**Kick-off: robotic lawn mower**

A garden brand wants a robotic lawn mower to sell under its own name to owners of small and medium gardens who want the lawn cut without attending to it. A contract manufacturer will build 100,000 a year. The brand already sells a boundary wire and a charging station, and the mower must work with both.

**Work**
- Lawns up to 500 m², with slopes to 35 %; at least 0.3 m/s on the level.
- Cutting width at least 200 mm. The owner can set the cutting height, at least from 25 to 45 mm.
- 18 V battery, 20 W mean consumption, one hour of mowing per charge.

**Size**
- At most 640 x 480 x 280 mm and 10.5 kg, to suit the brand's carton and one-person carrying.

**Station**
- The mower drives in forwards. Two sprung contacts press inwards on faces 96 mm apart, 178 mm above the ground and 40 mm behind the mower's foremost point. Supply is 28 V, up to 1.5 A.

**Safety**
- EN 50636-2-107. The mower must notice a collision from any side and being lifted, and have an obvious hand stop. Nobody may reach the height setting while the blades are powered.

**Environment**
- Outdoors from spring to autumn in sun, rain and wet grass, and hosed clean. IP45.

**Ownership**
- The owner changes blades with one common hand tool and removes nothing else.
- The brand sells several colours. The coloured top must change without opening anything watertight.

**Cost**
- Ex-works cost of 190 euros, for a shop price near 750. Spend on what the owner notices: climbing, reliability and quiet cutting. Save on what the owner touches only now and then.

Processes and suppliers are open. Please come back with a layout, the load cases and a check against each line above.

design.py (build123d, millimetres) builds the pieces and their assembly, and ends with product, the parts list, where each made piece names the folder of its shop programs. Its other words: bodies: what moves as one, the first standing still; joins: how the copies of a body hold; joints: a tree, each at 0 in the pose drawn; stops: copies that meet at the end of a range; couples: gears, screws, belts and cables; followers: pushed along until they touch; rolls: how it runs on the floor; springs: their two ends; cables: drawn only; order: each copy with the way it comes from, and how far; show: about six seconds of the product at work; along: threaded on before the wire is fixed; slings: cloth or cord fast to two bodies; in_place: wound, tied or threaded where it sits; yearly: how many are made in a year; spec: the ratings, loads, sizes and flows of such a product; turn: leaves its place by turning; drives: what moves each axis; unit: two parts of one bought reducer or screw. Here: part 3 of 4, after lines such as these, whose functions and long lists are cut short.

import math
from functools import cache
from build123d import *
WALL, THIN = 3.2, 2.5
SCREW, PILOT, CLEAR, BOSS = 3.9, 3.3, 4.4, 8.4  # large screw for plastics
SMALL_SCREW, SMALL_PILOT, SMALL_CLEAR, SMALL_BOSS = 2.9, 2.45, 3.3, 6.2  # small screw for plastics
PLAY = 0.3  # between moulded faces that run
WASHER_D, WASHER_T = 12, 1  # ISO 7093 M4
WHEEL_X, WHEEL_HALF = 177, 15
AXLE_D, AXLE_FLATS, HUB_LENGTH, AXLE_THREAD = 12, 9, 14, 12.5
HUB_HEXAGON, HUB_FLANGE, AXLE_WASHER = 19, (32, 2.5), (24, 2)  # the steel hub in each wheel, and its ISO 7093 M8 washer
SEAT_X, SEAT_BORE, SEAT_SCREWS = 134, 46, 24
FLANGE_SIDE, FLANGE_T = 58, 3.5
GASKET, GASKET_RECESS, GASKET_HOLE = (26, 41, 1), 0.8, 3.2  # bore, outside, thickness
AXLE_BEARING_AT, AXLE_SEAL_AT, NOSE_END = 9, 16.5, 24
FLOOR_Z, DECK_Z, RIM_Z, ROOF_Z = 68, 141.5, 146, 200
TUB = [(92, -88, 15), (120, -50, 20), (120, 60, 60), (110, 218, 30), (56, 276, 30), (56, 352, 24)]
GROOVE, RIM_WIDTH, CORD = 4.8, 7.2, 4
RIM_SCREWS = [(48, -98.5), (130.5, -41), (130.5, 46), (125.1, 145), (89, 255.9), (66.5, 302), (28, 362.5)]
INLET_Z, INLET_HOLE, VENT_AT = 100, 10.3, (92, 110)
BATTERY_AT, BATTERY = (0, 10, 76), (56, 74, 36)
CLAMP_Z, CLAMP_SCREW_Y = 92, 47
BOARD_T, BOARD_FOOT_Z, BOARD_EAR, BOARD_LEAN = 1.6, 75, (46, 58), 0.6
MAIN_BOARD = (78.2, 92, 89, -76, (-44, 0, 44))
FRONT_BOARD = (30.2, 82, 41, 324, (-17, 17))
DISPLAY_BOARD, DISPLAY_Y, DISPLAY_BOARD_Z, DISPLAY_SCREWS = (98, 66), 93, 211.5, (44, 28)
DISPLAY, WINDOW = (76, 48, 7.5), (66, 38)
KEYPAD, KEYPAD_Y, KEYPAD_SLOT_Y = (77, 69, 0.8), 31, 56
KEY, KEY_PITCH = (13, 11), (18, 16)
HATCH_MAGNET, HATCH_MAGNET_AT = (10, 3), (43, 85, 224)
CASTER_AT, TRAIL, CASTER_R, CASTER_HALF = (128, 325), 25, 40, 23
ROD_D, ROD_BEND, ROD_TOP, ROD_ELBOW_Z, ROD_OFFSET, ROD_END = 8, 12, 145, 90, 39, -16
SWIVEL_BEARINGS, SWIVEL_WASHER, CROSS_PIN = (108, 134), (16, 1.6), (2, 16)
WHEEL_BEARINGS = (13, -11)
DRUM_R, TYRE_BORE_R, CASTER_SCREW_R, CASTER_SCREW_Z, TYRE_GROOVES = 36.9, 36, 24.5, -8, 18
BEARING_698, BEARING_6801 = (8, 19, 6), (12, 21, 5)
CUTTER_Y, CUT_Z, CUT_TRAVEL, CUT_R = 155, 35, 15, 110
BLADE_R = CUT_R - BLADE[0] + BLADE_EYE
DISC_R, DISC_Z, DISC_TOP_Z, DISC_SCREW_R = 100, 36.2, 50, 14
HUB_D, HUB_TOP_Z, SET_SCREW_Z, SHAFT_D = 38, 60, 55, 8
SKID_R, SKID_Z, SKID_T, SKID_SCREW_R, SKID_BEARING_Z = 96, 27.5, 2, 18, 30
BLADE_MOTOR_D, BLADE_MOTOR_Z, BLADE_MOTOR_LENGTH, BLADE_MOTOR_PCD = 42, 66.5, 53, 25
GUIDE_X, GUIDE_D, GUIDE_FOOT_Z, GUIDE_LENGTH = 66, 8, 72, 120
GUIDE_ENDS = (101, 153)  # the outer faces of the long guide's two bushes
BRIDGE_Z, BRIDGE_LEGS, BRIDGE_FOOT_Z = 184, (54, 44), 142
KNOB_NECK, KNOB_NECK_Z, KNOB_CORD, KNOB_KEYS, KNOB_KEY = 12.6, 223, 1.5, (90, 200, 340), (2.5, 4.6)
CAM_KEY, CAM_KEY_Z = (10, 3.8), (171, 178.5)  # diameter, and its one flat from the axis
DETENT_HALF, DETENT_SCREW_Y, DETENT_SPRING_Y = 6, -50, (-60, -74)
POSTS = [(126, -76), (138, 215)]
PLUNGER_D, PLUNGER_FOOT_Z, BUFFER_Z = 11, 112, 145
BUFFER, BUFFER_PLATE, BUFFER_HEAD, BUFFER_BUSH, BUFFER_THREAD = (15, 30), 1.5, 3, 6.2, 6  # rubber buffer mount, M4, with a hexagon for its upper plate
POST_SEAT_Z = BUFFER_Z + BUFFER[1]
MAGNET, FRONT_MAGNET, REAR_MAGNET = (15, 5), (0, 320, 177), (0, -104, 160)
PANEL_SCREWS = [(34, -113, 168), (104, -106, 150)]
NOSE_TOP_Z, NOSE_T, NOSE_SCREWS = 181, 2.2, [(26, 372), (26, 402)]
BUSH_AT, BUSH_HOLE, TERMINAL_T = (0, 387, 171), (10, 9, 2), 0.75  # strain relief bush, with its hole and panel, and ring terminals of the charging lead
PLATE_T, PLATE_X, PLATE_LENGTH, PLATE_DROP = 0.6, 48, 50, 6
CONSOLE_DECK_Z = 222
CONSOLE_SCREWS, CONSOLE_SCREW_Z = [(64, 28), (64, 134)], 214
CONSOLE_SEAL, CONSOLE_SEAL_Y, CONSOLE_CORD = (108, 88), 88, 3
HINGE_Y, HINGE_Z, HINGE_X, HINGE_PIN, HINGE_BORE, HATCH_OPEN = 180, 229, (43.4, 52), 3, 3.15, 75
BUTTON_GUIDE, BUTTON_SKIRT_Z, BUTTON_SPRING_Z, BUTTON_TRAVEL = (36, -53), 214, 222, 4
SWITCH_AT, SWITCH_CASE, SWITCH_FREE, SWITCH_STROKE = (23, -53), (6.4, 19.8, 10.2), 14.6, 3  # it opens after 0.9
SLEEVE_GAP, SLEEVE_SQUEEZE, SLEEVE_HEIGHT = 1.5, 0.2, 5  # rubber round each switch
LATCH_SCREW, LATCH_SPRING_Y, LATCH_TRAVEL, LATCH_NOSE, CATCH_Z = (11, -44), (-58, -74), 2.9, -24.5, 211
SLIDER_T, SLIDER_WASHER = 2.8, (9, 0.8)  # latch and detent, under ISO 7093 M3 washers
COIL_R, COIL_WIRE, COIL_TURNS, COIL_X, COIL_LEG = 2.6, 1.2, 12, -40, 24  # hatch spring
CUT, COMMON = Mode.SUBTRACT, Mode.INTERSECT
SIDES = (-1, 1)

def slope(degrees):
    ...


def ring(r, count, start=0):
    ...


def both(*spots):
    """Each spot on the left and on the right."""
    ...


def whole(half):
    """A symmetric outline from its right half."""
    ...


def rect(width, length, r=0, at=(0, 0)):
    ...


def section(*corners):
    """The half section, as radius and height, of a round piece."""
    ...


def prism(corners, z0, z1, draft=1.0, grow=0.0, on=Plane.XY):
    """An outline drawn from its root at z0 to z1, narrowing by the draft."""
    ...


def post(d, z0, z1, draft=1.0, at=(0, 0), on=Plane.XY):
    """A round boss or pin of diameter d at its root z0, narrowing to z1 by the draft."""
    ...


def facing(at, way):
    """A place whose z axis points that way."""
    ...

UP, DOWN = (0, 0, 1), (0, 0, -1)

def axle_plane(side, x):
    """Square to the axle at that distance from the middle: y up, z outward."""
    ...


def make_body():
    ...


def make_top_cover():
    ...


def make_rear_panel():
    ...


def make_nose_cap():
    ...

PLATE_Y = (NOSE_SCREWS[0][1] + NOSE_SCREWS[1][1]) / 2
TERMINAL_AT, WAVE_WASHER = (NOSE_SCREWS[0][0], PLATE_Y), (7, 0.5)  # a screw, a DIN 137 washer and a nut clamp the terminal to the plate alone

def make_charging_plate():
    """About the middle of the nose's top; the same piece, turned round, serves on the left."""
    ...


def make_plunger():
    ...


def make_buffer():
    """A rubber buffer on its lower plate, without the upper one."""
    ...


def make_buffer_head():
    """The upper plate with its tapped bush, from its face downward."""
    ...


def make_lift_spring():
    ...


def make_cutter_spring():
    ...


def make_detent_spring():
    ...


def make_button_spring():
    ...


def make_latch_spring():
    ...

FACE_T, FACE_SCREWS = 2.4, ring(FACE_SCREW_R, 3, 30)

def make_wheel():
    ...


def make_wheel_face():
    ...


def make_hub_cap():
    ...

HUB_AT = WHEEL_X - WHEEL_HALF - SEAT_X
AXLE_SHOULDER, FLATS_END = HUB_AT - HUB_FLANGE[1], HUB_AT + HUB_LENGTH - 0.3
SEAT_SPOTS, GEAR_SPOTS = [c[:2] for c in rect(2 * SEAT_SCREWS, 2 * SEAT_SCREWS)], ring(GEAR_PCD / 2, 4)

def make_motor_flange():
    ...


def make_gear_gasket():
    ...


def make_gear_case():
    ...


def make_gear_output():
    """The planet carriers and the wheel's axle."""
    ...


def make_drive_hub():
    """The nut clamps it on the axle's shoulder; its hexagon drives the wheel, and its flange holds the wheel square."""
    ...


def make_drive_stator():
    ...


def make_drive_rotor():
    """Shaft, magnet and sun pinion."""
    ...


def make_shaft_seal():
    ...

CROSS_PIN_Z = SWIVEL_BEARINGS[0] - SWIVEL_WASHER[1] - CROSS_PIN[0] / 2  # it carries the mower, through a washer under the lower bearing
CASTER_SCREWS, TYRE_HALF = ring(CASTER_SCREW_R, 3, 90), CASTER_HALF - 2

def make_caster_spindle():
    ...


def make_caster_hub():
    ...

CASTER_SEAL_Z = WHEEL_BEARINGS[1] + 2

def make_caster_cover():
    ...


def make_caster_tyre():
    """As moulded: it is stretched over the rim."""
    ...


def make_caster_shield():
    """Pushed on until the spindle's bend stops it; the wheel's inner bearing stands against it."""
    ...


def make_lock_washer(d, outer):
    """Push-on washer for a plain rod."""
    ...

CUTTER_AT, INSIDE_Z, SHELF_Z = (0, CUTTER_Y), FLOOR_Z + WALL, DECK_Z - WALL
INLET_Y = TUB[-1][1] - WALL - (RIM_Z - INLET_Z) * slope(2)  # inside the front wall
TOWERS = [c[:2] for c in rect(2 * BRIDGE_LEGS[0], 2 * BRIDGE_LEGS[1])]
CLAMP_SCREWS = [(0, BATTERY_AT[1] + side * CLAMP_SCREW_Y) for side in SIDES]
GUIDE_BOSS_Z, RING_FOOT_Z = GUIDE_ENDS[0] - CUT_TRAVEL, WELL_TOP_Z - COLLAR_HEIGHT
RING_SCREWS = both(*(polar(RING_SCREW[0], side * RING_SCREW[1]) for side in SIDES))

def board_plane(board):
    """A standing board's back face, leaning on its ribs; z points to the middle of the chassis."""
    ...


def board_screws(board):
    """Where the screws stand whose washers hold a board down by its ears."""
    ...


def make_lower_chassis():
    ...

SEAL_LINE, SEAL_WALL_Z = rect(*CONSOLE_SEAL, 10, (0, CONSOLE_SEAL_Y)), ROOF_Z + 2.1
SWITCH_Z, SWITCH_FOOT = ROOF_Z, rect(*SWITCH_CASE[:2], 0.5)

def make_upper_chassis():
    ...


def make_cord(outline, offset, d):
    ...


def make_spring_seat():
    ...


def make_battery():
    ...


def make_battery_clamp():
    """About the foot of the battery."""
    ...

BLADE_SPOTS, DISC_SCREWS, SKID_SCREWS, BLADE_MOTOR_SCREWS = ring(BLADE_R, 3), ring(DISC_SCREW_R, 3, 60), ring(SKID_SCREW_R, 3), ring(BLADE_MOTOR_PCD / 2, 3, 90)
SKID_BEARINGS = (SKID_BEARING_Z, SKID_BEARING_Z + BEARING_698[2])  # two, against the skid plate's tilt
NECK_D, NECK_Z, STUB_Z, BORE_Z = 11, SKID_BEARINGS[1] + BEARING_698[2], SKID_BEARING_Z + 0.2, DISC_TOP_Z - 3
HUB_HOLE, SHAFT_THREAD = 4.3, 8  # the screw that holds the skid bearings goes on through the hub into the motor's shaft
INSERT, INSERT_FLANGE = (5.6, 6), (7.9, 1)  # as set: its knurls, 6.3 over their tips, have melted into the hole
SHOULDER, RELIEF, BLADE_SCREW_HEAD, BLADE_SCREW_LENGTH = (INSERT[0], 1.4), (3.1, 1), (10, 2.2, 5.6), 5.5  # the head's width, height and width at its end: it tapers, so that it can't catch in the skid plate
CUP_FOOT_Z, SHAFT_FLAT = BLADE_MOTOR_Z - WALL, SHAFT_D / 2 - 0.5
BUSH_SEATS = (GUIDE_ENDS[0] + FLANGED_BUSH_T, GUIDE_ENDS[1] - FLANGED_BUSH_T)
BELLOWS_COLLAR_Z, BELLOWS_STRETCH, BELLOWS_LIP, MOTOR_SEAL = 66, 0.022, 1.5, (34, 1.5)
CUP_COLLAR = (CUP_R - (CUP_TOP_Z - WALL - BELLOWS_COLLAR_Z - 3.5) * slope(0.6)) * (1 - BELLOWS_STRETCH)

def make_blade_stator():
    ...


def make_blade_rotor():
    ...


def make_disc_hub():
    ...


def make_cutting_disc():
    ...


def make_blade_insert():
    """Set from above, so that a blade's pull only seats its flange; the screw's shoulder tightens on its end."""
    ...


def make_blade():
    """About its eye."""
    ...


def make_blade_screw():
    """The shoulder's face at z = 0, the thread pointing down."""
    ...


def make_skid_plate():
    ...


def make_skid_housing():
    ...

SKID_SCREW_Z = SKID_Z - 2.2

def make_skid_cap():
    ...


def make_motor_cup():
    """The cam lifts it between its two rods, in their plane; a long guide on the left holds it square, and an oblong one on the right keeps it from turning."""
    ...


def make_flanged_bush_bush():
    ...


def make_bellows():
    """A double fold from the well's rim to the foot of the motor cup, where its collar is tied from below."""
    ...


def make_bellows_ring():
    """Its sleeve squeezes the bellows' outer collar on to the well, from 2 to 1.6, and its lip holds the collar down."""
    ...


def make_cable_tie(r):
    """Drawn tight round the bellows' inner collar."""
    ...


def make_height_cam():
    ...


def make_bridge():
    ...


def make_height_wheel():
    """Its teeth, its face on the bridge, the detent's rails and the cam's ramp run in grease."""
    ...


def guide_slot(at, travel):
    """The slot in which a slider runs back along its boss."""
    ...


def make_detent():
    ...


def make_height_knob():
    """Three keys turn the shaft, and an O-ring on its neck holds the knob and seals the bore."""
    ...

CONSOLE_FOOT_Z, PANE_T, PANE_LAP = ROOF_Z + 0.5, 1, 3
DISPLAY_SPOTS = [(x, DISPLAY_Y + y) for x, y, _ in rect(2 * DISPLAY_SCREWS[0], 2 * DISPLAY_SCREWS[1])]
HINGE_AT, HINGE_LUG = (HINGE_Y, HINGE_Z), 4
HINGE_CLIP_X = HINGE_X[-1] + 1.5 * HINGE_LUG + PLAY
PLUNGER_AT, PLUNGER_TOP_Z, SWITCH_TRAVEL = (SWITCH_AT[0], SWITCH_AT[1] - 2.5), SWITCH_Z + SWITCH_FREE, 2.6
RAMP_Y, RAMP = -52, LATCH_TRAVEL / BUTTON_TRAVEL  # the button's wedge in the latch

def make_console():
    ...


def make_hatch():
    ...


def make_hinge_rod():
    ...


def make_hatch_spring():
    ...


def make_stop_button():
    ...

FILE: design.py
def make_latch():
    tail = LATCH_SPRING_Y[0]
    with BuildPart() as latch:
        add(prism(whole([(1.4, tail - 5), (1.4, tail), (17, tail, 2), (17, -33, 2), (6, -31), (6, LATCH_NOSE)]), 0, SLIDER_T, 0))
        chamfer(latch.edges().group_by(Axis.Y)[-1].sort_by(Axis.Z)[-1], 2)
        add([guide_slot(at, LATCH_TRAVEL) for at in both(LATCH_SCREW)], mode=CUT)
        add(prism([(RAMP_Y, SLIDER_T), (RAMP_Y + RAMP * 2, SLIDER_T - 2), (RAMP_Y + RAMP * 2, 0), (-40, 0), (-40, SLIDER_T)], -2, 2, 0, on=Plane.YZ), mode=CUT)
    return latch.part


def make_switch():
    """A sealed subminiature snap-action switch with long overtravel, about the middle of its foot."""
    with BuildPart() as switch:
        add(prism(SWITCH_FOOT, 0, SWITCH_CASE[2], 0))
        add([prism(rect(3.2, 0.5, 0, (0, y)), 0, -6.4, 0) for y in (-8, 0.8, 8)])
        add([post(2.35, -4, 4, 0, (y, 2.9), Plane.YZ) for y in (-4.75, 4.75)] + [post(2.1, SWITCH_CASE[2], 5.2, 0, (0, PLUNGER_AT[1] - SWITCH_AT[1]))], mode=CUT)
    return switch.part


def make_switch_plunger():
    with BuildPart() as plunger:
        revolve(section((0, -6), (1, -6), (1, 0, 0.4), (0, 0)), Axis.Z)
    return plunger.part


def make_switch_sleeve():
    """As moulded: it is squeezed between the switch and its pocket in the roof, which it seals."""
    with BuildPart() as sleeve:
        add(prism(SWITCH_FOOT, 0, SLEEVE_HEIGHT - 0.6, 0, SLEEVE_GAP + SLEEVE_SQUEEZE))
        add(prism(SWITCH_FOOT, 0, SLEEVE_HEIGHT, 0, -SLEEVE_SQUEEZE), mode=CUT)
    return sleeve.part


def make_window():
    with BuildPart() as window:
        add(prism(rect(*WINDOW, 2), 0, PANE_T, 0, PANE_LAP))
    return window.part


def make_keypad():
    with BuildPart() as keypad:
        add(prism(rect(*KEYPAD[:2], 3), 0, KEYPAD[2], 0))
        with BuildSketch(Plane.XY.offset(KEYPAD[2])):
            with Locations((0, -KEY_PITCH[1] / 2)), GridLocations(*KEY_PITCH, 4, 3):
                RectangleRounded(*KEY, 2)
            with Locations((1.5 * KEY_PITCH[0], 1.5 * KEY_PITCH[1])):  # on and off
                Circle(KEY[1] / 2)
        extrude(amount=0.4)
    return keypad.part


def make_display():
    with BuildPart() as display:
        add(prism(rect(*DISPLAY[:2], 1), 0, DISPLAY[2], 0))
        add(prism(rect(*WINDOW), DISPLAY[2], DISPLAY[2] - 0.3, 0), mode=CUT)
    return display.part


# ---------------------------------------------------------------- boards and plugs
# Sockets (JST XH, 2.5 pitch) by their board: ways, and the middle of the row of pins. On one board only sockets of one pin-out have the same number of ways.
PIN_PITCH, SOCKET_DEPTH, SOCKET_HEIGHT, PLUG_HEIGHT = 2.5, 5.75, 7, 9.8
MOTOR_WAYS, BLADE_WAYS, CONSOLE_WAYS, FRONT_WAYS = 8, 10, 7, 9  # the blade motor leaves two ways empty, so that no drive motor can take its place
MAIN_SOCKETS = {"right motor": (MOTOR_WAYS, -56, 85), "console": (CONSOLE_WAYS, -28 - PIN_PITCH / 2, 85), "blade motor": (BLADE_WAYS, 0, 85), "front": (FRONT_WAYS, 28 + PIN_PITCH / 2, 85),
                "left motor": (MOTOR_WAYS, 56, 85), "battery": (5, 14, 72), "stop": (2, -42, 72)}
FRONT_SOCKETS = {"front": (FRONT_WAYS, PIN_PITCH / 2, 69), "charge": (2, 0, 40)}
DISPLAY_SOCKETS = {"console": (CONSOLE_WAYS, -26 - PIN_PITCH / 2, -27.5)}
WAYS = {10: "Ten", 9: "Nine", 8: "Eight", 7: "Seven", 5: "Five", 2: "Two"}
TAIL_SOCKET_AT, TAIL_SOCKET, TAIL_MOUTH = (0, -27), (15.8, 5.4, 2.6), (11.2, -4.6, 1.2)  # for the keypad's flat tail, ten ways at 1 mm: size, and width and place of its mouth


def standing_outline(board):
    (half, height, ears), (low, high) = board[:3], BOARD_EAR
    return whole([(half, 0, 1), (half, low, 1), (ears, low, 1), (ears, high, 1), (half, high, 1), (half, height, 2)])


def make_main_board():
    with BuildPart() as board:
        add(prism(standing_outline(MAIN_BOARD), 0, BOARD_T, 0))
    return board.part


def make_front_board():
    with BuildPart() as board:
        add(prism(standing_outline(FRONT_BOARD), 0, BOARD_T, 0))
    return board.part


def make_display_board():
    with BuildPart() as board:
        add(prism(rect(*DISPLAY_BOARD, 6), 0, BOARD_T, 0))
        with GridLocations(2 * DISPLAY_SCREWS[0], 2 * DISPLAY_SCREWS[1], 2, 2):
            Hole(1.6)
    return board.part


def plug_outline(ways):
    half = (ways - 1) * PIN_PITCH / 2
    return whole([(half + 1.6, -2), (half + 1.6, 2.1), (half + 0.5, 2.1), (half + 0.5, 2.9), (half - 0.5, 2.9), (half - 0.5, 2.1)])  # two keys on one side


def make_socket(ways):
    with BuildPart() as socket:
        add(prism(rect((ways - 1) * PIN_PITCH + 4.9, SOCKET_DEPTH), 0, SOCKET_HEIGHT, 0))
        add(prism(plug_outline(ways), 2, SOCKET_HEIGHT, 0), mode=CUT)
    return socket.part


def make_plug(ways):
    with BuildPart() as plug:
        add(prism(plug_outline(ways), 2, PLUG_HEIGHT, 0, grow=0.02))
    return plug.part


def make_tail_socket():
    (width, depth, height), (slot, y, z) = TAIL_SOCKET, TAIL_MOUTH
    with BuildPart() as socket:
        add(prism(rect(width, depth, 0, (0, y + depth / 2)), 0, height, 0))
        add(prism(rect(slot, 7, 0, (0, y)), z - 0.25, z + 0.25, 0), mode=CUT)
    return socket.part


# ---------------------------------------------------------------- standard parts
def make_tapping_screw(d, length):
    with BuildPart() as screw:
        revolve(section((0, -length), (0.1 * d, -length), (d / 2, 0.8 * d - length), (d / 2, 0), (0.95 * d, 0), (0.95 * d, 0.47 * d), (0.63 * d, 0.83 * d), (0, 0.83 * d)), Axis.Z)
        add(prism(ring(0.42 * d, 6), 0.83 * d, 0.35 * d, 0), mode=CUT)
    return screw.part


def make_machine_screw(d, length, head, tall):
    with BuildPart() as screw:
        revolve(section((0, -length), (0.38 * d, -length), (d / 2, 0.12 * d - length), (d / 2, 0), (head / 2, 0), (head / 2, 0.4 * tall), (0.29 * head, tall), (0, tall)), Axis.Z)
        add(prism(ring(0.36 * d, 6), tall, 0.4 * tall, 0), mode=CUT)
    return screw.part


def make_set_screw():
    with BuildPart() as screw:
        revolve(section((0, -10), (1.9, -10), (2.5, -9.4), (2.5, 0), (0, 0)), Axis.Z)
        add(prism(ring(1.44, 6), 0, -3.9, 0), mode=CUT)
    return screw.part


def make_ring(bore, outer, z0, z1):
    with BuildPart() as ring_:
        revolve(section((bore / 2, z0), (outer / 2, z0), (outer / 2, z1), (bore / 2, z1)), Axis.Z)
    return ring_.part


def make_outer_698():
    """The outer ring with its balls and seals, which lie a little below its faces."""
    r, width = BEARING_698[1] / 2, BEARING_698[2]
    with BuildPart() as ring_:
        revolve(section((5.95, 0.3), (8.1, 0.3), (8.1, 0), (r, 0), (r, width), (8.1, width), (8.1, width - 0.3), (5.95, width - 0.3)), Axis.Z)
    return ring_.part


def make_cross_pin():
    """ISO 8752, as it sits in its hole."""
    d, length = CROSS_PIN
    with BuildPart() as pin:
        Cylinder(d / 2 + 0.01, length)
        chamfer(pin.edges().filter_by(GeomType.CIRCLE), 0.15)
        Cylinder(0.3 * d, length, mode=CUT)
    return pin.part


def make_pin(d, length, lead):
    with BuildPart() as pin:
        Cylinder(d / 2, length, align=(Align.CENTER, Align.CENTER, Align.MIN))
        if lead:
            chamfer(pin.edges().filter_by(GeomType.CIRCLE), lead)
    return pin.part


def make_nut(d, across, height):
    with BuildPart() as nut:
        with BuildSketch():
            RegularPolygon(across / 2, 6, major_radius=False)
            Circle(d / 2, mode=CUT)
        extrude(amount=height)
    return nut.part


def make_o_ring(bore, cord):
    with BuildPart() as o_ring:
        Torus((bore + cord) / 2, cord / 2)
    return o_ring.part


def make_lock_nut():
    """ISO 7040 M8."""
    with BuildPart() as nut:
        add(make_nut(8, 13, 6.8))
        revolve(section((4, 6.8), (6.1, 6.8), (5.2, 9.2), (4, 9.2)), Axis.Z)
    return nut.part


def make_inlet():
    """M8 panel socket, about the seat of its flange, which is grooved for an O-ring."""
    with BuildPart() as inlet:
        revolve(section((0, -10), (2.4, -10), (2.4, -7), (5, -7), (5, -2), (7, -2), (7, 0), (6.3, 0), (6.3, -0.8), (5, -0.8), (5, 7.6), (4.6, 8), (4, 8), (4, 1), (2.7, 1), (2.7, 7.5), (0, 7.5)), Axis.Z)
    return inlet.part


LEAD_PLUG_LENGTH = 33


def make_lead_plug():
    """Straight M8 cable plug, about the end of its threaded ring."""
    with BuildPart() as plug:
        revolve(section((2.8, 0), (3.6, 0), (4, 0.4), (4, 6.5), (5, 6.5), (5, 24), (3.5, LEAD_PLUG_LENGTH), (0, LEAD_PLUG_LENGTH), (0, 7), (2.8, 7)), Axis.Z)
    return plug.part


def make_lead_bush():
    """Strain relief bush, about the seat of its head."""
    with BuildPart() as bush:
        revolve(section((2.5, -8.4), (4.1, -8.4), (5.5, -2.1), (4.9, -2.1), (4.9, 0), (6.5, 0), (6.5, 5.6, 0.8), (2.5, 5.6)), Axis.Z)
        add(prism(rect(8.8, 14), -9, 0, 0) + prism(rect(11.4, 14), 0, 6, 0), mode=COMMON)
        add(prism(rect(0.3, 14), -9, 0, 0), mode=CUT)
    return bush.part


TERMINAL_END = (15, 0, 1.65)


def make_ring_terminal():
    with BuildPart() as terminal:
        add([post(5.7, 0, TERMINAL_T, 0), prism(rect(5.5, 2.8, 0, (2.75, 0)), 0, TERMINAL_T, 0), post(4.3, 5, TERMINAL_END[0], 0, TERMINAL_END[1:], Plane.YZ)])
        add(post(3.2, 0, TERMINAL_T, 0), mode=CUT)
    return terminal.part


# ---------------------------------------------------------------- places
CUTTER = Pos(CUTTER_AT)
SEATS, WHEELS = ([axle_plane(side, x).location for side in SIDES] for x in (SEAT_X, WHEEL_X))
CASTERS = [Pos(at) for at in both(CASTER_AT)]
CASTER_WHEELS = [at * Plane.YZ.location * Pos(-TRAIL, CASTER_R) for at in CASTERS]
BLADES = [CUTTER * Rot(Z=120 * k) * Pos(BLADE_R, 0) for k in range(3)]
MAIN, FRONT = (board_plane(board).location for board in (MAIN_BOARD, FRONT_BOARD))
DISPLAY_PLACE = Location((0, DISPLAY_Y, DISPLAY_BOARD_Z), (0, 180, 0))
SOCKETS = {f"{board} {name}": (ways, place * Pos(x, y, BOARD_T))
           for board, place, table in (("main", MAIN, MAIN_SOCKETS), ("front", FRONT, FRONT_SOCKETS), ("display", DISPLAY_PLACE, DISPLAY_SOCKETS)) for name, (ways, x, y) in table.items()}
BOARD_SCREWS = [Pos(at) for board in (MAIN_BOARD, FRONT_BOARD) for at in board_screws(board)]
SLIDER_SCREWS = [*(Pos(*at, CATCH_Z + SLIDER_T + PLAY) for at in both(LATCH_SCREW)), CUTTER * Pos(0, DETENT_SCREW_Y, BRIDGE_Z + SLIDER_T + PLAY)]
DETENT_SPRING_AT, LATCH_SPRING_AT = (0, CUTTER_Y + DETENT_SPRING_Y[1], BRIDGE_Z + SLIDER_T / 2), (0, LATCH_SPRING_Y[1], CATCH_Z + SLIDER_T / 2)
FLIP = Rot(X=180)
INLET = facing((0, INLET_Y, INLET_Z), (0, 1, -slope(2)))
KEYPAD_SOCKET = DISPLAY_PLACE * Pos(*TAIL_SOCKET_AT, BOARD_T)
GUIDE_BUSHES = [CUTTER * Pos(-GUIDE_X, 0, BUSH_SEATS[0]) * FLIP, CUTTER * Pos(-GUIDE_X, 0, BUSH_SEATS[1])]
LEAD_PLUG = INLET * Pos(Z=1.5)
TERMINALS = [Location((*at, NOSE_TOP_Z + PLATE_T), (0, 0, a)) for at, a in zip(both(TERMINAL_AT), (0, 180))]


def sockets(ways):
    return [place for n, place in SOCKETS.values() if n == ways]


if __name__ == "__main__":
    body, top_cover, rear_panel, nose_cap, charging_plate = make_body(), make_top_cover(), make_rear_panel(), make_nose_cap(), make_charging_plate()
    plunger, spring_seat, lift_spring, buffer, buffer_head = make_plunger(), make_spring_seat(), make_lift_spring(), make_buffer(), make_buffer_head()
    lower_chassis, upper_chassis, battery, battery_clamp = make_lower_chassis(), make_upper_chassis(), make_battery(), make_battery_clamp()
    inlet, lead_plug, lead_bush, ring_terminal = make_inlet(), make_lead_plug(), make_lead_bush(), make_ring_terminal()
    wheel, wheel_face, hub_cap, drive_hub, motor_flange, shaft_seal = make_wheel(), make_wheel_face(), make_hub_cap(), make_drive_hub(), make_motor_flange(), make_shaft_seal()
    gear_case, gear_output, gear_gasket, drive_stator, drive_rotor = make_gear_case(), make_gear_output(), make_gear_gasket(), make_drive_stator(), make_drive_rotor()
    caster_spindle, caster_hub, caster_cover, caster_tyre, caster_shield = make_caster_spindle(), make_caster_hub(), make_caster_cover(), make_caster_tyre(), make_caster_shield()
    blade_stator, blade_rotor, disc_hub, cutting_disc, blade, blade_screw = make_blade_stator(), make_blade_rotor(), make_disc_hub(), make_cutting_disc(), make_blade(), make_blade_screw()
    skid_plate, skid_housing, skid_cap, motor_cup, guide_bush = make_skid_plate(), make_skid_housing(), make_skid_cap(), make_motor_cup(), make_flanged_bush_bush()
    bellows, bellows_ring, cup_tie = make_bellows(), make_bellows_ring(), make_cable_tie(CUP_COLLAR + 1.85)
    height_cam, bridge, height_wheel, detent, knob = make_height_cam(), make_bridge(), make_height_wheel(), make_detent(), make_height_knob()
    cutter_spring, detent_spring, button_spring, latch_spring, hatch_spring = make_cutter_spring(), make_detent_spring(), make_button_spring(), make_latch_spring(), make_hatch_spring()
    console, hatch, hinge_rod, stop_button, latch, window = make_console(), make_hatch(), make_hinge_rod(), make_stop_button(), make_latch(), make_window()
    switch, switch_plunger, switch_sleeve, keypad, display = make_switch(), make_switch_plunger(), make_switch_sleeve(), make_keypad(), make_display()
    main_board, front_board, display_board = make_main_board(), make_front_board(), make_display_board()
    socket_8, socket_5, socket_2, plug_8, plug_5, plug_2, tail_socket = make_socket(8), make_socket(5), make_socket(2), make_plug(8), make_plug(5), make_plug(2), make_tail_socket()
    socket_9, socket_7, plug_9, plug_7 = make_socket(9), make_socket(7), make_plug(9), make_plug(7)
    socket_10, plug_10 = make_socket(10), make_plug(10)
    chassis_seal, console_seal, vent = make_cord(whole(TUB), GROOVE / 2, CORD), make_cord(SEAL_LINE, 0, CONSOLE_CORD), make_pin(12, 0.3, 0)
    inner_698, outer_698, inner_6801, outer_6801 = make_ring(8, 11.5, 0, 6), make_outer_698(), make_ring(12, 14.9, 0, 5), make_ring(15.3, 21, 0, 5)
    screw_16, screw_13 = make_tapping_screw(SCREW, 16), make_tapping_screw(SCREW, 13)
    small_screw_13, small_screw_9 = make_tapping_screw(SMALL_SCREW, 13), make_tapping_screw(SMALL_SCREW, 9.5)
    m4_8, m4_12, m4_40 = (make_machine_screw(4, length, 8, 3.1) for length in (8, 12, 40))
    m3_screw, m3_6, button_screw, set_screw = make_machine_screw(3, 8, 5.6, 2.4), make_machine_screw(3, 6, 5.6, 2.4), make_machine_screw(4, 25, 7.6, 2.2), make_set_screw()
    axle_nut, inlet_nut, terminal_nut, insert = make_lock_nut(), make_nut(10, 12, 2.5), make_nut(3, 5.5, 2.4), make_blade_insert()
    lock_washer, hinge_clip, cross_pin = make_lock_washer(ROD_D, 15), make_lock_washer(HINGE_PIN, 8), make_cross_pin()
    swivel_washer, wave_washer = make_ring(8.4, SWIVEL_WASHER[0], 0, SWIVEL_WASHER[1]), make_ring(3.2, WAVE_WASHER[0], 0, WAVE_WASHER[1])
    axle_washer, skid_washer, board_washer, slider_washer = make_ring(8.4, AXLE_WASHER[0], 0, AXLE_WASHER[1]), make_ring(4.3, WASHER_D, 0, WASHER_T), make_ring(4.3, WASHER_D, 0, WASHER_T), make_ring(3.2, SLIDER_WASHER[0], 0, SLIDER_WASHER[1])
    motor_o_ring, caster_o_ring, skid_o_ring, knob_o_ring = make_o_ring(46, 2), make_o_ring(24, 2), make_o_ring(18.5, 1.5), make_o_ring(14.5, 2)
    cup_o_ring, inlet_o_ring, neck_o_ring = make_o_ring(*MOTOR_SEAL), make_o_ring(10, 1), make_o_ring(12, KNOB_CORD)
    guide_rod, magnet, hatch_magnet = make_pin(GUIDE_D, GUIDE_LENGTH, 0.8), make_pin(*MAGNET, 0.2), make_pin(*HATCH_MAGNET, 0.2)

    assembly = Compound(children=[
        Location() * lower_chassis,  # Lower chassis-1
        Location() * upper_chassis,  # Upper chassis-1
        Location((0, 0, DECK_Z + CORD / 2)) * chassis_seal,  # Chassis seal-1
        *[Pos(*at, RIM_Z + WALL) * screw_16 for at in both(*RIM_SCREWS)],  # Chassis screw
        Location((*VENT_AT, ROOF_Z)) * vent,  # Vent membrane-1
        INLET * inlet,  # Charging inlet-1
        INLET * Pos(Z=-0.4) * inlet_o_ring,  # Inlet O-ring-1
        INLET * Pos(Z=WALL) * inlet_nut,  # Inlet nut-1
        LEAD_PLUG * lead_plug,  # Lead plug-1
        Location(BATTERY_AT) * battery,  # Battery-1
        Location(BATTERY_AT) * battery_clamp,  # Battery clamp-1
        *[Pos(*at, CLAMP_Z + THIN) * screw_13 for at in CLAMP_SCREWS],  # Clamp screw
        MAIN * main_board,  # Main board-1
        FRONT * front_board,  # Front board-1
        DISPLAY_PLACE * display_board,  # Display board-1
        *[at * board_washer for at in BOARD_SCREWS],  # Board washer
        *[at * Pos(Z=WASHER_T) * screw_13 for at in BOARD_SCREWS],  # Board screw
        *[at * socket_10 for at in sockets(10)],  # Ten-way socket
        *[at * socket_9 for at in sockets(9)],  # Nine-way socket
        *[at * socket_8 for at in sockets(8)],  # Eight-way socket
        *[at * socket_7 for at in sockets(7)],  # Seven-way socket
        *[at * socket_5 for at in sockets(5)],  # Five-way socket
        *[at * socket_2 for at in sockets(2)],  # Two-way socket
        *[at * plug_10 for at in sockets(10)],  # Ten-way plug
        *[at * plug_9 for at in sockets(9)],  # Nine-way plug
        *[at * plug_8 for at in sockets(8)],  # Eight-way plug
        *[at * plug_7 for at in sockets(7)],  # Seven-way plug
        *[at * plug_5 for at in sockets(5)],  # Five-way plug
        *[at * plug_2 for at in sockets(2)],  # Two-way plug
        KEYPAD_SOCKET * tail_socket,  # Keypad socket-1

        *[at * motor_flange for at in SEATS],  # Motor flange
        *[at * Pos(Z=-0.8) * motor_o_ring for at in SEATS],  # Motor O-ring
        *[at * Pos(*spot, FLANGE_T) * screw_16 for at in SEATS for spot in SEAT_SPOTS],  # Flange screw
        *[at * Pos(*spot, FLANGE_T) * m3_screw for at in SEATS for spot in GEAR_SPOTS],  # Gearbox screw
        *[at * drive_stator for at in SEATS],  # Drive stator
        *[at * drive_rotor for at in SEATS],  # Drive rotor
        *[at * gear_case for at in SEATS],  # Gear case
        *[at * Pos(Z=(GASKET_RECESS - GASKET[2]) / 2) * gear_gasket for at in SEATS],  # Gear gasket
        *[at * gear_output for at in SEATS],  # Gear output
        *[at * Pos(Z=AXLE_BEARING_AT) * outer_6801 for at in SEATS],  # Axle bearing outer
        *[at * Pos(Z=AXLE_BEARING_AT) * inner_6801 for at in SEATS],  # Axle bearing inner
        *[at * Pos(Z=AXLE_SEAL_AT) * shaft_seal for at in SEATS],  # Shaft seal
        *[at * Pos(Z=HUB_AT) * drive_hub for at in SEATS],  # Drive hub
        *[at * wheel for at in WHEELS],  # Wheel
        *[at * wheel_face for at in WHEELS],  # Wheel face
        *[at * Pos(*spot, -WHEEL_HALF) * FLIP * small_screw_13 for at in WHEELS for spot in FACE_SCREWS],  # Face screw
        *[at * Pos(Z=HUB_LENGTH - WHEEL_HALF) * axle_washer for at in WHEELS],  # Axle washer
        *[at * Pos(Z=HUB_LENGTH - WHEEL_HALF + AXLE_WASHER[1]) * axle_nut for at in WHEELS],  # Axle nut
        *[at * hub_cap for at in WHEELS],  # Hub cap

        *[at * caster_spindle for at in CASTERS],  # Caster spindle
        *[at * Pos(Z=z) * outer_698 for at in CASTERS for z in SWIVEL_BEARINGS],  # Swivel bearing outer
        *[at * Pos(Z=z) * inner_698 for at in CASTERS for z in SWIVEL_BEARINGS],  # Swivel bearing inner
        *[at * facing((0, 0, CROSS_PIN_Z), (1, 0, 0)) * cross_pin for at in CASTERS],  # Swivel pin
        *[at * Pos(Z=SWIVEL_BEARINGS[0]) * FLIP * swivel_washer for at in CASTERS],  # Swivel washer
        *[at * Pos(Z=SWIVEL_BEARINGS[1] + BEARING_698[2]) * lock_washer for at in CASTERS],  # Swivel lock washer
        *[at * caster_shield for at in CASTER_WHEELS],  # Caster shield
        *[at * caster_hub for at in CASTER_WHEELS],  # Caster hub
        *[at * caster_cover for at in CASTER_WHEELS],  # Caster cover
        *[at * caster_tyre for at in CASTER_WHEELS],  # Caster tyre
        *[at * Pos(Z=z) * outer_698 for at in CASTER_WHEELS for z in WHEEL_BEARINGS],  # Caster bearing outer
        *[at * Pos(Z=z) * inner_698 for at in CASTER_WHEELS for z in WHEEL_BEARINGS],  # Caster bearing inner
        *[at * Pos(Z=WHEEL_BEARINGS[1]) * FLIP * lock_washer for at in CASTER_WHEELS],  # Caster lock washer
        *[at * Pos(Z=CASTER_SEAL_Z) * caster_o_ring for at in CASTER_WHEELS],  # Caster O-ring
        *[at * Pos(*spot, CASTER_SCREW_Z) * FLIP * small_screw_13 for at in CASTER_WHEELS for spot in CASTER_SCREWS],  # Caster screw

        *[Pos(x, CUTTER_Y, GUIDE_FOOT_Z) * guide_rod for x, in both((GUIDE_X,))],  # Guide rod
        *[Pos(x, CUTTER_Y, GUIDE_ENDS[1]) * cutter_spring for x, in both((GUIDE_X,))],  # Cutter spring
        CUTTER * motor_cup,  # Motor cup-1
        *[at * guide_bush for at in GUIDE_BUSHES],  # Guide bush
        CUTTER * bellows,  # Bellows-1
        CUTTER * bellows_ring,  # Bellows ring-1
        *[CUTTER * Pos(*at, RING_FOOT_Z + THIN) * small_screw_9 for at in RING_SCREWS],  # Ring screw
        CUTTER * Location((0, 0, BELLOWS_COLLAR_Z + 0.8), (0, 0, 90)) * cup_tie,  # Cup tie-1
        CUTTER * Pos(Z=BLADE_MOTOR_Z - 0.6) * cup_o_ring,  # Cup O-ring-1
        CUTTER * blade_stator,  # Blade stator-1
        CUTTER * blade_rotor,  # Blade rotor-1
        *[CUTTER * Pos(*at, CUP_FOOT_Z) * FLIP * m3_screw for at in BLADE_MOTOR_SCREWS],  # Blade motor screw
        CUTTER * disc_hub,  # Disc hub-1
        CUTTER * facing((SHAFT_FLAT + 10, 0, SET_SCREW_Z), (1, 0, 0)) * set_screw,  # Set screw-1
        CUTTER * cutting_disc,  # Cutting disc-1
        *[CUTTER * Pos(*at, DISC_TOP_Z - WALL) * FLIP * m4_12 for at in DISC_SCREWS],  # Disc screw
        *[at * Pos(Z=DISC_Z) * insert for at in BLADES],  # Blade insert
        *[at * Pos(Z=CUT_Z) * blade for at in BLADES],  # Blade
        *[at * Pos(Z=DISC_Z) * FLIP * blade_screw for at in BLADES],  # Blade screw
        *[CUTTER * Pos(Z=z) * outer_698 for z in SKID_BEARINGS],  # Skid bearing outer
        *[CUTTER * Pos(Z=z) * inner_698 for z in SKID_BEARINGS],  # Skid bearing inner
        CUTTER * Pos(Z=SKID_BEARING_Z) * FLIP * skid_washer,  # Skid washer-1
        CUTTER * Pos(Z=SKID_BEARING_Z - WASHER_T) * FLIP * button_screw,  # Skid bearing screw-1
        CUTTER * skid_housing,  # Skid housing-1
        CUTTER * Pos(Z=SKID_Z) * skid_plate,  # Skid plate-1
        CUTTER * Pos(Z=SKID_Z + 0.95) * skid_o_ring,  # Skid O-ring-1
        CUTTER * skid_cap,  # Skid cap-1
        *[CUTTER * Pos(*at, SKID_SCREW_Z) * FLIP * small_screw_13 for at in SKID_SCREWS],  # Skid screw
        CUTTER * height_cam,  # Height cam-1
        CUTTER * bridge,  # Bridge-1
        *[CUTTER * Pos(*at, BRIDGE_FOOT_Z + WALL) * screw_16 for at in TOWERS],  # Bridge screw
        CUTTER * height_wheel,  # Height wheel-1
        CUTTER * Pos(Z=CAM_KEY_Z[1] + THIN) * screw_13,  # Cam screw-1
        CUTTER * Pos(Z=BRIDGE_Z) * detent,  # Detent-1
        facing(DETENT_SPRING_AT, (0, 1, 0)) * detent_spring,  # Detent spring-1
        *[at * slider_washer for at in SLIDER_SCREWS],  # Slider washer
        *[at * Pos(Z=SLIDER_WASHER[1]) * small_screw_9 for at in SLIDER_SCREWS],  # Slider screw
        CUTTER * Pos(Z=ROOF_Z + 1.6) * knob_o_ring,  # Knob O-ring-1
        CUTTER * Pos(Z=KNOB_NECK_Z + KNOB_CORD / 2) * neck_o_ring,  # Neck O-ring-1
        CUTTER * knob,  # Height knob-1

        Location() * console,  # Console-1
        Location((0, 0, ROOF_Z + CONSOLE_CORD / 2)) * console_seal,  # Console seal-1
        *[Pos(*at, CONSOLE_SCREW_Z) * screw_13 for at in both(*CONSOLE_SCREWS)],  # Console screw
        Location((0, KEYPAD_Y, CONSOLE_DECK_Z - 0.5)) * keypad,  # Keypad-1

        Location((0, DISPLAY_Y, CONSOLE_DECK_Z - PANE_T)) * window,  # Window-1
        Location((0, DISPLAY_Y, DISPLAY_BOARD_Z)) * display,  # Display-1
        *[Pos(*at, DISPLAY_BOARD_Z - BOARD_T) * FLIP * small_screw_9 for at in DISPLAY_SPOTS],  # Display screw
        Location() * hatch,  # Hatch-1
        Location(HATCH_MAGNET_AT) * hatch_magnet,  # Hatch magnet-1
        facing((0, *HINGE_AT), (1, 0, 0)) * hinge_rod,  # Hinge rod-1
        *[facing((side * HINGE_CLIP_X, *HINGE_AT), (side, 0, 0)) * hinge_clip for side in SIDES],  # Hinge clip
        Location((COIL_X, *HINGE_AT)) * hatch_spring,  # Hatch spring-1
        Location() * stop_button,  # Stop button-1
        *[Pos(*at, ROOF_Z) * button_spring for at in both(BUTTON_GUIDE)],  # Button spring
        Location((0, 0, CATCH_Z)) * latch,  # Latch-1
        facing(LATCH_SPRING_AT, (0, 1, 0)) * latch_spring,  # Latch spring-1
        *[Pos(*at, SWITCH_Z) * switch for at in both(SWITCH_AT)],  # Stop switch
        *[Pos(*at, SWITCH_Z) * switch_sleeve for at in both(SWITCH_AT)],  # Switch sleeve
        *[Pos(*at, PLUNGER_TOP_Z) * switch_plunger for at in both(PLUNGER_AT)],  # Switch plunger

        *[Pos(at) * plunger for at in both(*POSTS)],  # Plunger
        *[Pos(*at, PLUNGER_FOOT_Z) * lift_spring for at in both(*POSTS)],  # Lift spring
        *[Pos(*at, PLUNGER_FOOT_Z) * spring_seat for at in both(*POSTS)],  # Spring seat
        *[Pos(*at, PLUNGER_FOOT_Z - THIN) * FLIP * m4_40 for at in both(*POSTS)],  # Plunger screw
        *[Pos(*at, BUFFER_Z) * buffer for at in both(*POSTS)],  # Buffer
        *[Pos(*at, POST_SEAT_Z) * buffer_head for at in both(*POSTS)],  # Buffer head
        *[Pos(*at, POST_SEAT_Z + WALL) * m4_8 for at in both(*POSTS)],  # Post screw
        Location() * body,  # Body-1
        Location() * top_cover,  # Top cover-1
        Location() * rear_panel,  # Rear panel-1
        *[facing((x, y + 2.4, z), (0, 1, 0)) * screw_13 for x, y, z in both(*PANEL_SCREWS)],  # Panel screw
        Location(FRONT_MAGNET) * magnet,  # Magnet-1
        facing(REAR_MAGNET, (0, -1, 0)) * magnet,  # Magnet-2
        *[Location((0, PLATE_Y, NOSE_TOP_Z), (0, 0, a)) * charging_plate for a in (180, 0)],  # Charging plate
        *[at * ring_terminal for at in TERMINALS],  # Ring terminal
        *[at * Pos(Z=-PLATE_T) * FLIP * m3_6 for at in TERMINALS],  # Terminal screw
        *[at * Pos(Z=TERMINAL_T) * wave_washer for at in TERMINALS],  # Terminal washer
        *[at * Pos(Z=TERMINAL_T + WAVE_WASHER[1]) * terminal_nut for at in TERMINALS],  # Terminal nut
        Location(BUSH_AT) * lead_bush,  # Lead bush-1
        Location() * nose_cap,  # Nose cap-1
        *[Pos(*at, NOSE_TOP_Z - NOSE_T) * FLIP * small_screw_9 for at in both(*NOSE_SCREWS)],  # Nose screw
    ])


# ---------------------------------------------------------------- the product
def made(folder, material, finish, **more):
    return {"folder": folder, "material": material, "finish": finish, **more}


def unit(name, finish, material, grams, **more):
    return {"bought": name, "finish": finish, "material": material, "grams": grams, **more}


def copies(piece, *numbers):
    """Copies by number, or the first so many."""
    return [f"{piece}-{k}" for k in (range(1, numbers[0] + 1) if len(numbers) == 1 else numbers)]


def share(side, **counts):
    """The copies that belong to the left (0) or the right (1), of pieces with so many a side."""
    return [f"{piece.replace('_', ' ')}-{side * count + k + 1}" for piece, count in counts.items() for k in range(count)]


def ones(*pieces):
    return [f"{piece}-1" for piece in pieces]


def tapped(d, pitch, start, end, male=False):
    return {"male": male, "d": d, "pitch": pitch, "from": list(start), "to": list(end)}


def put(what, way=UP, travel=60, **more):
    return {"put": [what] if isinstance(what, str) else what, "from": list(way), "travel": travel, **more}


def group(name, first, *steps):
    return {"group": name, "steps": [{"put": [first]}, *steps]}


def joint(name, kind, on, moves, at, axis, **more):
    return {"name": name, "type": kind, "on": on, "moves": moves, "at": list(at), "axis": list(axis), **more}


def spring(copy, a, start, b, end):
    return {"copy": copy, "from": [a, list(start)], "to": [b, list(end)]}


def connector(kind, *names):
    """The sockets or plugs of these circuits."""
    ways = {name: n for name, (n, _) in SOCKETS.items()}
    return [f"{WAYS[ways[name]]}-way {kind}-{[k for k in ways if ways[k] == ways[name]].index(name) + 1}" for name in names]


def on_board(kind, board):
    return connector(kind, *(name for name in SOCKETS if name.startswith(board)))


def at_plug(name, way=-1, offset=0.0):
    """Where a cable enters a plug, or leaves it (way 1)."""
    plane = Plane(SOCKETS[name][1])
    return ["chassis", list(plane.from_local_coords((offset, 0, PLUG_HEIGHT))), list(plane.z_dir * way)]


def at_switch(side, y, way=DOWN):
    """The end of a stop switch's terminal."""
    return ["chassis", [side * SWITCH_AT[0], SWITCH_AT[1] + y, SWITCH_Z - 6.4], list(way)]


def cable(d, finish, *points):
    return {"d": d, "finish": finish, "through": [p if isinstance(p, list) else [p[0], list(p[1]), list(p[2])] for p in points]}


HANDS, LEAD_COLOURS = ("left", "right"), ("black rubber", "red rubber")
AHEAD, BACK, LEFT, RIGHT = (0, 1, 0), (0, -1, 0), (-1, 0, 0), (1, 0, 0)
SHELL, LID, BLACK, WHITE = "#4b4d50 plastic", "#636568 plastic", "#232325 plastic", "#e8e6df plastic"
GEARMOTOR = "brushless motor 18 V 15 W with Hall sensors and planetary gearbox 130:1, 36 mm"
BLADE_MOTOR = "brushless motor 18 V 30 W with Hall sensors and sealed bearings, 42 mm"
SWITCH = "sealed subminiature microswitch 20 mm with long overtravel, 30 V 0.1 A"
MOUNT = "rubber buffer mount 15 x 30 M4, two tapped holes, one plate hexagonal, 45 Shore A"


def drive_steps(side):
    out, inward, part = (SIDES[side], 0, 0), (-SIDES[side], 0, 0), lambda **counts: share(side, **counts)
    # A tube through the empty seal seat backs the bearing's inner ring as the axle goes in; the seal follows, greased, over a sleeve that covers thread and flats
    return [group(f"{HANDS[side]} gearmotor", *part(Motor_flange=1), put(part(Axle_bearing_outer=1, Axle_bearing_inner=1), inward), put(part(Gear_gasket=1), inward),
                  put(part(Gear_case=1, Gear_output=1, Drive_stator=1, Drive_rotor=1), inward), put(part(Gearbox_screw=4), out), put(part(Shaft_seal=1), out), put([f"Motor O-ring-{side + 1}"], inward, 110)),
            put(f"@{HANDS[side]} gearmotor", out, 110), put(part(Flange_screw=4), out)]


def wheel_steps(side):
    out, inward, part = (SIDES[side], 0, 0), (-SIDES[side], 0, 0), lambda **counts: share(side, **counts)
    return [group(f"{HANDS[side]} wheel", *part(Wheel=1), put(part(Wheel_face=1), out), put(part(Face_screw=3), inward)),
            put(part(Drive_hub=1), out), put(f"@{HANDS[side]} wheel", out), put(part(Axle_washer=1), out), put(part(Axle_nut=1), out), put(part(Hub_cap=1), out)]


def caster_steps(side):
    hand, part = HANDS[side], lambda **counts: share(side, **counts)
    (near, far), (low, high) = (zip(*(part(**{f"{kind}_bearing_{ring_}": 2}) for ring_ in ("outer", "inner"))) for kind in ("Caster", "Swivel"))
    # A tube through the empty upper seat backs the lower bearing's inner ring as the spindle goes in; the upper bearing follows, pressed on both rings, with the spindle's elbow on an anvil
    return [put(list(low), DOWN),
            group(f"{hand} caster hub", *part(Caster_hub=1), put(list(near), RIGHT), put(list(far), LEFT), put(part(Caster_tyre=1), LEFT)),
            group(f"{hand} caster cover", *part(Caster_cover=1), put([f"Caster O-ring-{side + 1}"], RIGHT)),  # the ring lies on the cover's shoulder, and the hub's nose opens it
            group(f"{hand} caster", *part(Caster_spindle=1), put(part(Swivel_pin=1), LEFT), put(part(Swivel_washer=1)), put(part(Caster_shield=1), LEFT), put(f"@{hand} caster hub", LEFT),
                  put(part(Caster_lock_washer=1), LEFT), put(f"@{hand} caster cover", LEFT), put(part(Caster_screw=3), LEFT)),
            put(f"@{hand} caster", DOWN, 100), put(list(high)), put(part(Swivel_lock_washer=1))]


product = {
    "name": "Robotic lawn mower",
    "yearly": 100000,
    "pieces": {
        "Body": made("body", "ASA", SHELL),
        "Top cover": made("top_cover", "ASA", LID),
        "Rear panel": made("rear_panel", "ASA", SHELL),
        "Nose cap": made("nose_cap", "ASA", SHELL),
        "Charging plate": made("charging_plate", "stainless steel 304", "stainless steel"),
        "Plunger": made("plunger", "acetal (POM)", BLACK),
        "Spring seat": made("spring_seat", "acetal (POM)", BLACK),
        "Lower chassis": made("lower_chassis", "PP-GF30", BLACK),
        "Upper chassis": made("upper_chassis", "PP-GF30", BLACK),
        "Battery clamp": made("battery_clamp", "PP-GF30", BLACK),
        "Motor flange": made("motor_flange", "PA6-GF30", BLACK),
        "Gear gasket": made("gear_gasket", "rubber NBR", "black rubber"),
        "Drive hub": made("drive_hub", "sintered stainless steel", "stainless steel"),
        "Wheel": made("wheel", "PP-GF30", "#2c2c2e plastic"),
        "Wheel face": made("wheel_face", "ASA", "#b9babc plastic"),
        "Hub cap": made("hub_cap", "PP", "#434446 plastic"),
        "Caster spindle": made("caster_spindle", "stainless steel 304", "stainless steel"),
        "Caster hub": made("caster_hub", "PP-GF30", BLACK),
        "Caster cover": made("caster_cover", "PP-GF30", BLACK),
        "Caster tyre": made("caster_tyre", "TPE", "black rubber"),
        "Caster shield": made("caster_shield", "acetal (POM)", BLACK),
        "Motor cup": made("motor_cup", "PA6-GF30", BLACK),
        "Bellows": made("bellows", "rubber EPDM", "black rubber", flexible=True),
        "Bellows ring": made("bellows_ring", "PP-GF30", BLACK),
        "Disc hub": made("disc_hub", "aluminium 6061-T6", "aluminium", threads=[
            *(tapped(4, 0.7, (*at, DISC_TOP_Z), (*at, HUB_TOP_Z)) for at in DISC_SCREWS), tapped(5, 0.8, (HUB_D / 2, 0, SET_SCREW_Z), (SHAFT_D / 2, 0, SET_SCREW_Z))]),
        "Cutting disc": made("cutting_disc", "PA6-GF30", BLACK),
        "Blade": made("blade", "stainless steel 420", "stainless steel"),
        "Blade screw": made("blade_screw", "bolt steel 23MnB4", "zinc steel", threads=[tapped(4, 0.7, (0, 0, -RELIEF[1]), (0, 0, -BLADE_SCREW_LENGTH), True)]),
        "Skid plate": made("skid_plate", "aluminium 5052-H32", "aluminium"),
        "Skid housing": made("skid_housing", "PA6-GF30", BLACK),
        "Skid cap": made("skid_cap", "PA6-GF30", BLACK),
        "Height cam": made("height_cam", "acetal (POM)", WHITE),
        "Bridge": made("bridge", "PA6-GF30", WHITE),
        "Height wheel": made("height_wheel", "acetal (POM)", BLACK),
        "Detent": made("detent", "PA6-GF30", WHITE),
        "Height knob": made("height_knob", "ASA", BLACK),
        "Console": made("console", "ASA", LID),
        "Hatch": made("hatch", "ASA", LID),
        "Hinge rod": made("hinge_rod", "stainless steel 304", "stainless steel"),
        "Stop button": made("stop_button", "ASA", "#c8452a plastic"),
        "Latch": made("latch", "acetal (POM)", WHITE),
        "Switch sleeve": made("switch_sleeve", "rubber EPDM", "black rubber"),
        "Window": made("window", "PC", "clear"),
        **{f"{name} spring": made(f"{name.lower()}_spring", "stainless steel 304", "stainless steel") for name in ("Lift", "Cutter", "Detent", "Button", "Latch")},
        "Hatch spring": made("hatch_spring", "stainless spring steel 301", "stainless steel"),
        **{f"{name} board": made(f"{name.lower()}_board", "FR4", "green") for name in ("Main", "Front", "Display")},

        "Battery": unit("battery of five 18650 lithium-ion cells, 18 V 2.1 Ah, with protection board and thermistor", "#2f6fc0 plastic", "ABS", 380),
        "Drive stator": unit(GEARMOTOR, "zinc steel", "steel", 210),
        "Drive rotor": unit(GEARMOTOR, "steel", "steel", 65),
        "Gear case": unit(GEARMOTOR, "blackened steel", "steel", 140, threads=[tapped(3, 0.5, (*at, 0), (*at, -6.5)) for at in GEAR_SPOTS]),
        "Gear output": unit(GEARMOTOR, "steel", "steel", 150, threads=[tapped(8, 1.25, (0, 0, FLATS_END), (0, 0, FLATS_END + AXLE_THREAD), True)]),
        "Blade stator": unit(BLADE_MOTOR, "zinc steel", "steel", 290, threads=[tapped(3, 0.5, (*at, BLADE_MOTOR_Z), (*at, BLADE_MOTOR_Z + 6)) for at in BLADE_MOTOR_SCREWS]),
        "Blade rotor": unit(BLADE_MOTOR, "steel", "steel", 110, threads=[tapped(4, 0.7, (0, 0, BORE_Z), (0, 0, BORE_Z + SHAFT_THREAD))]),
        "Stop switch": unit(SWITCH, "black plastic", "PBT-GF30", 2),
        "Switch plunger": unit(SWITCH, "red plastic", "acetal (POM)", 0.02),
        "Keypad": unit("self-adhesive membrane keypad 4 x 3 with an on/off key and a flat tail", "#303134 plastic", "PET", 7),
        "Keypad socket": unit("FFC/FPC ZIF socket, 10 ways, 1 mm pitch", WHITE, "PA6", 0.3),
        "Display": unit("monochrome LCD module 2.8 inch 3.3 V", "#9aa792 plastic", "glass", 35),
        **{f"{word}-way {kind}": unit(f"JST XH {kind}, {ways} ways, 3 A", WHITE, "PA6", ways / 10) for ways, word in WAYS.items() for kind in ("socket", "plug")},
        "Chassis seal": unit("EPDM foam cord 4 mm", "black rubber", "foam", 8),
        "Console seal": unit("EPDM foam cord 3 mm", "black rubber", "foam", 2),
        "Vent membrane": unit("weldable vent membrane on PP fleece, 12 mm", WHITE, "PP", 0.03),
        "Shaft seal": unit("shaft seal 12x22x7 AS", "black rubber", "rubber NBR", 4),
        "Cup tie": unit("cable tie 4.8 x 250", BLACK, "PA6", 1.4),
        "Guide bush": unit("flanged plain bush 8 x 10 x 7.5, flange 15, plastic", "dark grey plastic", "filled pa6 with solid lubricant", 0.45),
        "Blade insert": unit("flanged heat-set threaded insert M4, for a 5.6 hole", "brass", "brass C360", 0.9, threads=[tapped(4, 0.7, (0, 0, 0), (0, 0, INSERT[1] + INSERT_FLANGE[1]))]),
        "Swivel pin": unit("slotted spring pin ISO 8752 2 x 16, heavy duty", "stainless steel", "stainless spring steel 301", 0.25),
        "Axle washer": unit("large washer ISO 7093 8 mm", "zinc steel", "steel", 6.2),
        "Buffer": unit(MOUNT, "black rubber", "rubber CR", 8, threads=[tapped(4, 0.7, (0, 0, 0), (0, 0, BUFFER_THREAD))]),  # its thread lies in a steel plate like the head
        "Buffer head": unit(MOUNT, "zinc steel", "steel", 2.5, threads=[tapped(4, 0.7, (0, 0, 0), (0, 0, -BUFFER_THREAD))]),
        "Charging inlet": unit("circular connector M8 A, 3 pins, panel, rear mount, 60 V, 3 A", "nickel", "brass C360", 5.7, threads=[tapped(10, 0.75, (0, 0, 0), (0, 0, 8), True), tapped(8, 1, (0, 0, 1), (0, 0, 8))]),
        "Inlet nut": unit("panel nut M10x0.75", "nickel", "brass C360", 1, threads=[tapped(10, 0.75, (0, 0, 0), (0, 0, 2.5))]),
        "Lead plug": unit("sealed straight M8 plug for 5 mm cable, 3 pins, 3 A", BLACK, "PA6", 6, threads=[tapped(8, 1, (0, 0, 0), (0, 0, 6.5), True)]),
        "Lead bush": unit("snap-in strain relief bush for 5 mm cable", BLACK, "PA6", 1),
        "Ring terminal": unit("crimp ring terminal M3, red, 0.25-1.5 mm2", "tin", "copper", 0.5),
        "Hinge clip": unit("push-on lock washer (retaining clip) 3 x 8", "stainless steel", "stainless spring steel 301", 0.15),
        **{f"{name} lock washer": unit("push-on lock washer (retaining clip) 8 mm", "stainless steel", "stainless spring steel 301", 0.4) for name in ("Swivel", "Caster")},
        **{f"{name} washer": unit("large washer ISO 7093 4 mm", "zinc steel", "steel", 0.8) for name in ("Board", "Skid")},
        "Slider washer": unit("large washer ISO 7093 3 mm", "stainless steel", "stainless steel 304", 0.4),
        **{f"{name} bearing {ring_}": unit(f"sealed ball bearing {size}-2RS", "steel", "steel", grams)
           for name, size in (("Axle", 6801), ("Swivel", 698), ("Caster", 698), ("Skid", 698)) for ring_, grams in (("outer", 4.5), ("inner", 2.5))},
        **{f"Terminal {name}": {"bought": size, "finish": "stainless steel"} for name, size in (("screw", "ISO7045 M3x6"), ("washer", "DIN137 M3"), ("nut", "ISO4032 M3"))},
        **{name: {"bought": size} for size, names in {
            "TAPPING 3.9x16": ("Chassis screw", "Flange screw", "Bridge screw"),
            "TAPPING 3.9x13": ("Clamp screw", "Board screw", "Cam screw", "Console screw", "Panel screw"),
            "TAPPING 2.9x13": ("Face screw", "Caster screw", "Skid screw"), "TAPPING 2.9x9.5": ("Slider screw", "Nose screw", "Display screw", "Ring screw"),
            "ISO7045 M3x8": ("Gearbox screw", "Blade motor screw"), "ISO7045 M4x8": ("Post screw",), "ISO7045 M4x12": ("Disc screw",), "ISO7045 M4x40": ("Plunger screw",),
            "ISO7380 M4x25": ("Skid bearing screw",), "ISO4026 M5x10": ("Set screw",), "ISO7040 M8": ("Axle nut",), "ISO7089 M8": ("Swivel washer",),
            "ISO2338 8x120": ("Guide rod",), "MAGNET 15x5": ("Magnet",), "MAGNET 10x3": ("Hatch magnet",), "ORING 10x1": ("Inlet O-ring",), "ORING 12x1.5": ("Neck O-ring",),
            "ORING 46x2": ("Motor O-ring",), "ORING 34x1.5": ("Cup O-ring",), "ORING 24x2": ("Caster O-ring",), "ORING 18.5x1.5": ("Skid O-ring",), "ORING 14.5x2": ("Knob O-ring",)}.items() for name in names},
    },
    "bodies": {
        "chassis": ones("Lower chassis"),
        **{name: parts for side, hand in enumerate(HANDS) for name, parts in {
            f"{hand} wheel": share(side, Drive_hub=1, Wheel=1, Wheel_face=1, Hub_cap=1, Face_screw=3, Gear_output=1, Axle_bearing_inner=1, Axle_washer=1, Axle_nut=1),
            f"{hand} rotor": share(side, Drive_rotor=1),
            f"{hand} caster": share(side, Caster_spindle=1, Swivel_bearing_inner=2, Swivel_pin=1, Swivel_washer=1, Swivel_lock_washer=1, Caster_shield=1, Caster_bearing_inner=2, Caster_lock_washer=1),
            f"{hand} caster wheel": [*share(side, Caster_hub=1, Caster_cover=1, Caster_tyre=1, Caster_bearing_outer=2, Caster_screw=3), f"Caster O-ring-{side + 1}"]}.items()},
        "carriage": [*ones("Motor cup", "Cup O-ring", "Blade stator"), *copies("Guide bush", 2), *copies("Blade motor screw", 3)],
        "disc": [*ones("Blade rotor", "Disc hub", "Set screw", "Cutting disc", "Skid washer", "Skid bearing screw"), *copies("Skid bearing inner", 2), *copies("Disc screw", 3), *copies("Blade insert", 3), *copies("Blade screw", 3)],
        **{f"blade {k}": [f"Blade-{k}"] for k in (1, 2, 3)},
        "skid": [*ones("Skid housing", "Skid plate", "Skid O-ring", "Skid cap"), *copies("Skid bearing outer", 2), *copies("Skid screw", 3)],
        "knob": ones("Height wheel", "Height cam", "Cam screw", "Neck O-ring", "Height knob"),
        "detent": ones("Detent"), "hatch": ones("Hatch", "Hatch magnet"), "button": ones("Stop button"), "latch": ones("Latch"),
        **{f"{hand} switch plunger": share(side, Switch_plunger=1) for side, hand in enumerate(HANDS)},
        "plungers": [copy for piece in ("Plunger", "Spring seat", "Plunger screw", "Buffer") for copy in copies(piece, 4)],
        "body": [*ones("Body", "Top cover", "Rear panel", "Nose cap", "Lead bush"),
                 *(copy for piece in ("Magnet", "Charging plate", "Ring terminal", "Terminal screw", "Terminal washer", "Terminal nut") for copy in copies(piece, 2)),
                 *(copy for piece in ("Buffer head", "Post screw", "Panel screw", "Nose screw") for copy in copies(piece, 4))],
    },
    "joins": [
        *[[a, b, "press"] for side in (0, 1) for b, parts in (
            (f"Motor flange-{side + 1}", share(side, Axle_bearing_outer=1, Shaft_seal=1)), (f"Gear output-{side + 1}", share(side, Axle_bearing_inner=1)),
            ("Lower chassis-1", share(side, Swivel_bearing_outer=2)), (f"Caster hub-{side + 1}", share(side, Caster_bearing_outer=2)), (f"Caster spindle-{side + 1}", share(side, Caster_shield=1, Swivel_pin=1))) for a in parts],
        # A push fit on the drawn rod: the cross pin below and the lock washer above hold the bearings against the shoulders of their seats
        *[[a, f"Caster spindle-{side + 1}", "press"] for side in (0, 1) for a in share(side, Swivel_bearing_inner=2)],
        *[[a, f"Caster spindle-{side + 1}", "clamp"] for side in (0, 1) for a in share(side, Swivel_lock_washer=1, Caster_lock_washer=1)],
        *[[f"Hub cap-{k}", f"Wheel face-{k}", "snap"] for k in (1, 2)],
        *[[a, "Cutting disc-1", "press"] for a in copies("Blade insert", 3)],  # set hot, so that the nylon flows round their knurls
        *[[a, b, "press"] for piece, b in (("Skid bearing outer", "Skid housing-1"), ("Guide bush", "Motor cup-1"), ("Guide rod", "Bridge-1")) for a in copies(piece, 2)],
        *[[a, "Hinge rod-1", "clamp"] for a in copies("Hinge clip", 2)],
        *[["Neck O-ring-1", b, "press"] for b in ones("Height wheel", "Height knob")],
        *[["Bellows-1", b, "press"] for b in ones("Lower chassis", "Motor cup")], ["Cup tie-1", "Bellows-1", "clamp"],  # stretched on; the inner collar and its tie ride with the cup
        ["Bellows ring-1", "Bellows-1", "clamp"],  # four screws draw its tapered sleeve down over the outer collar
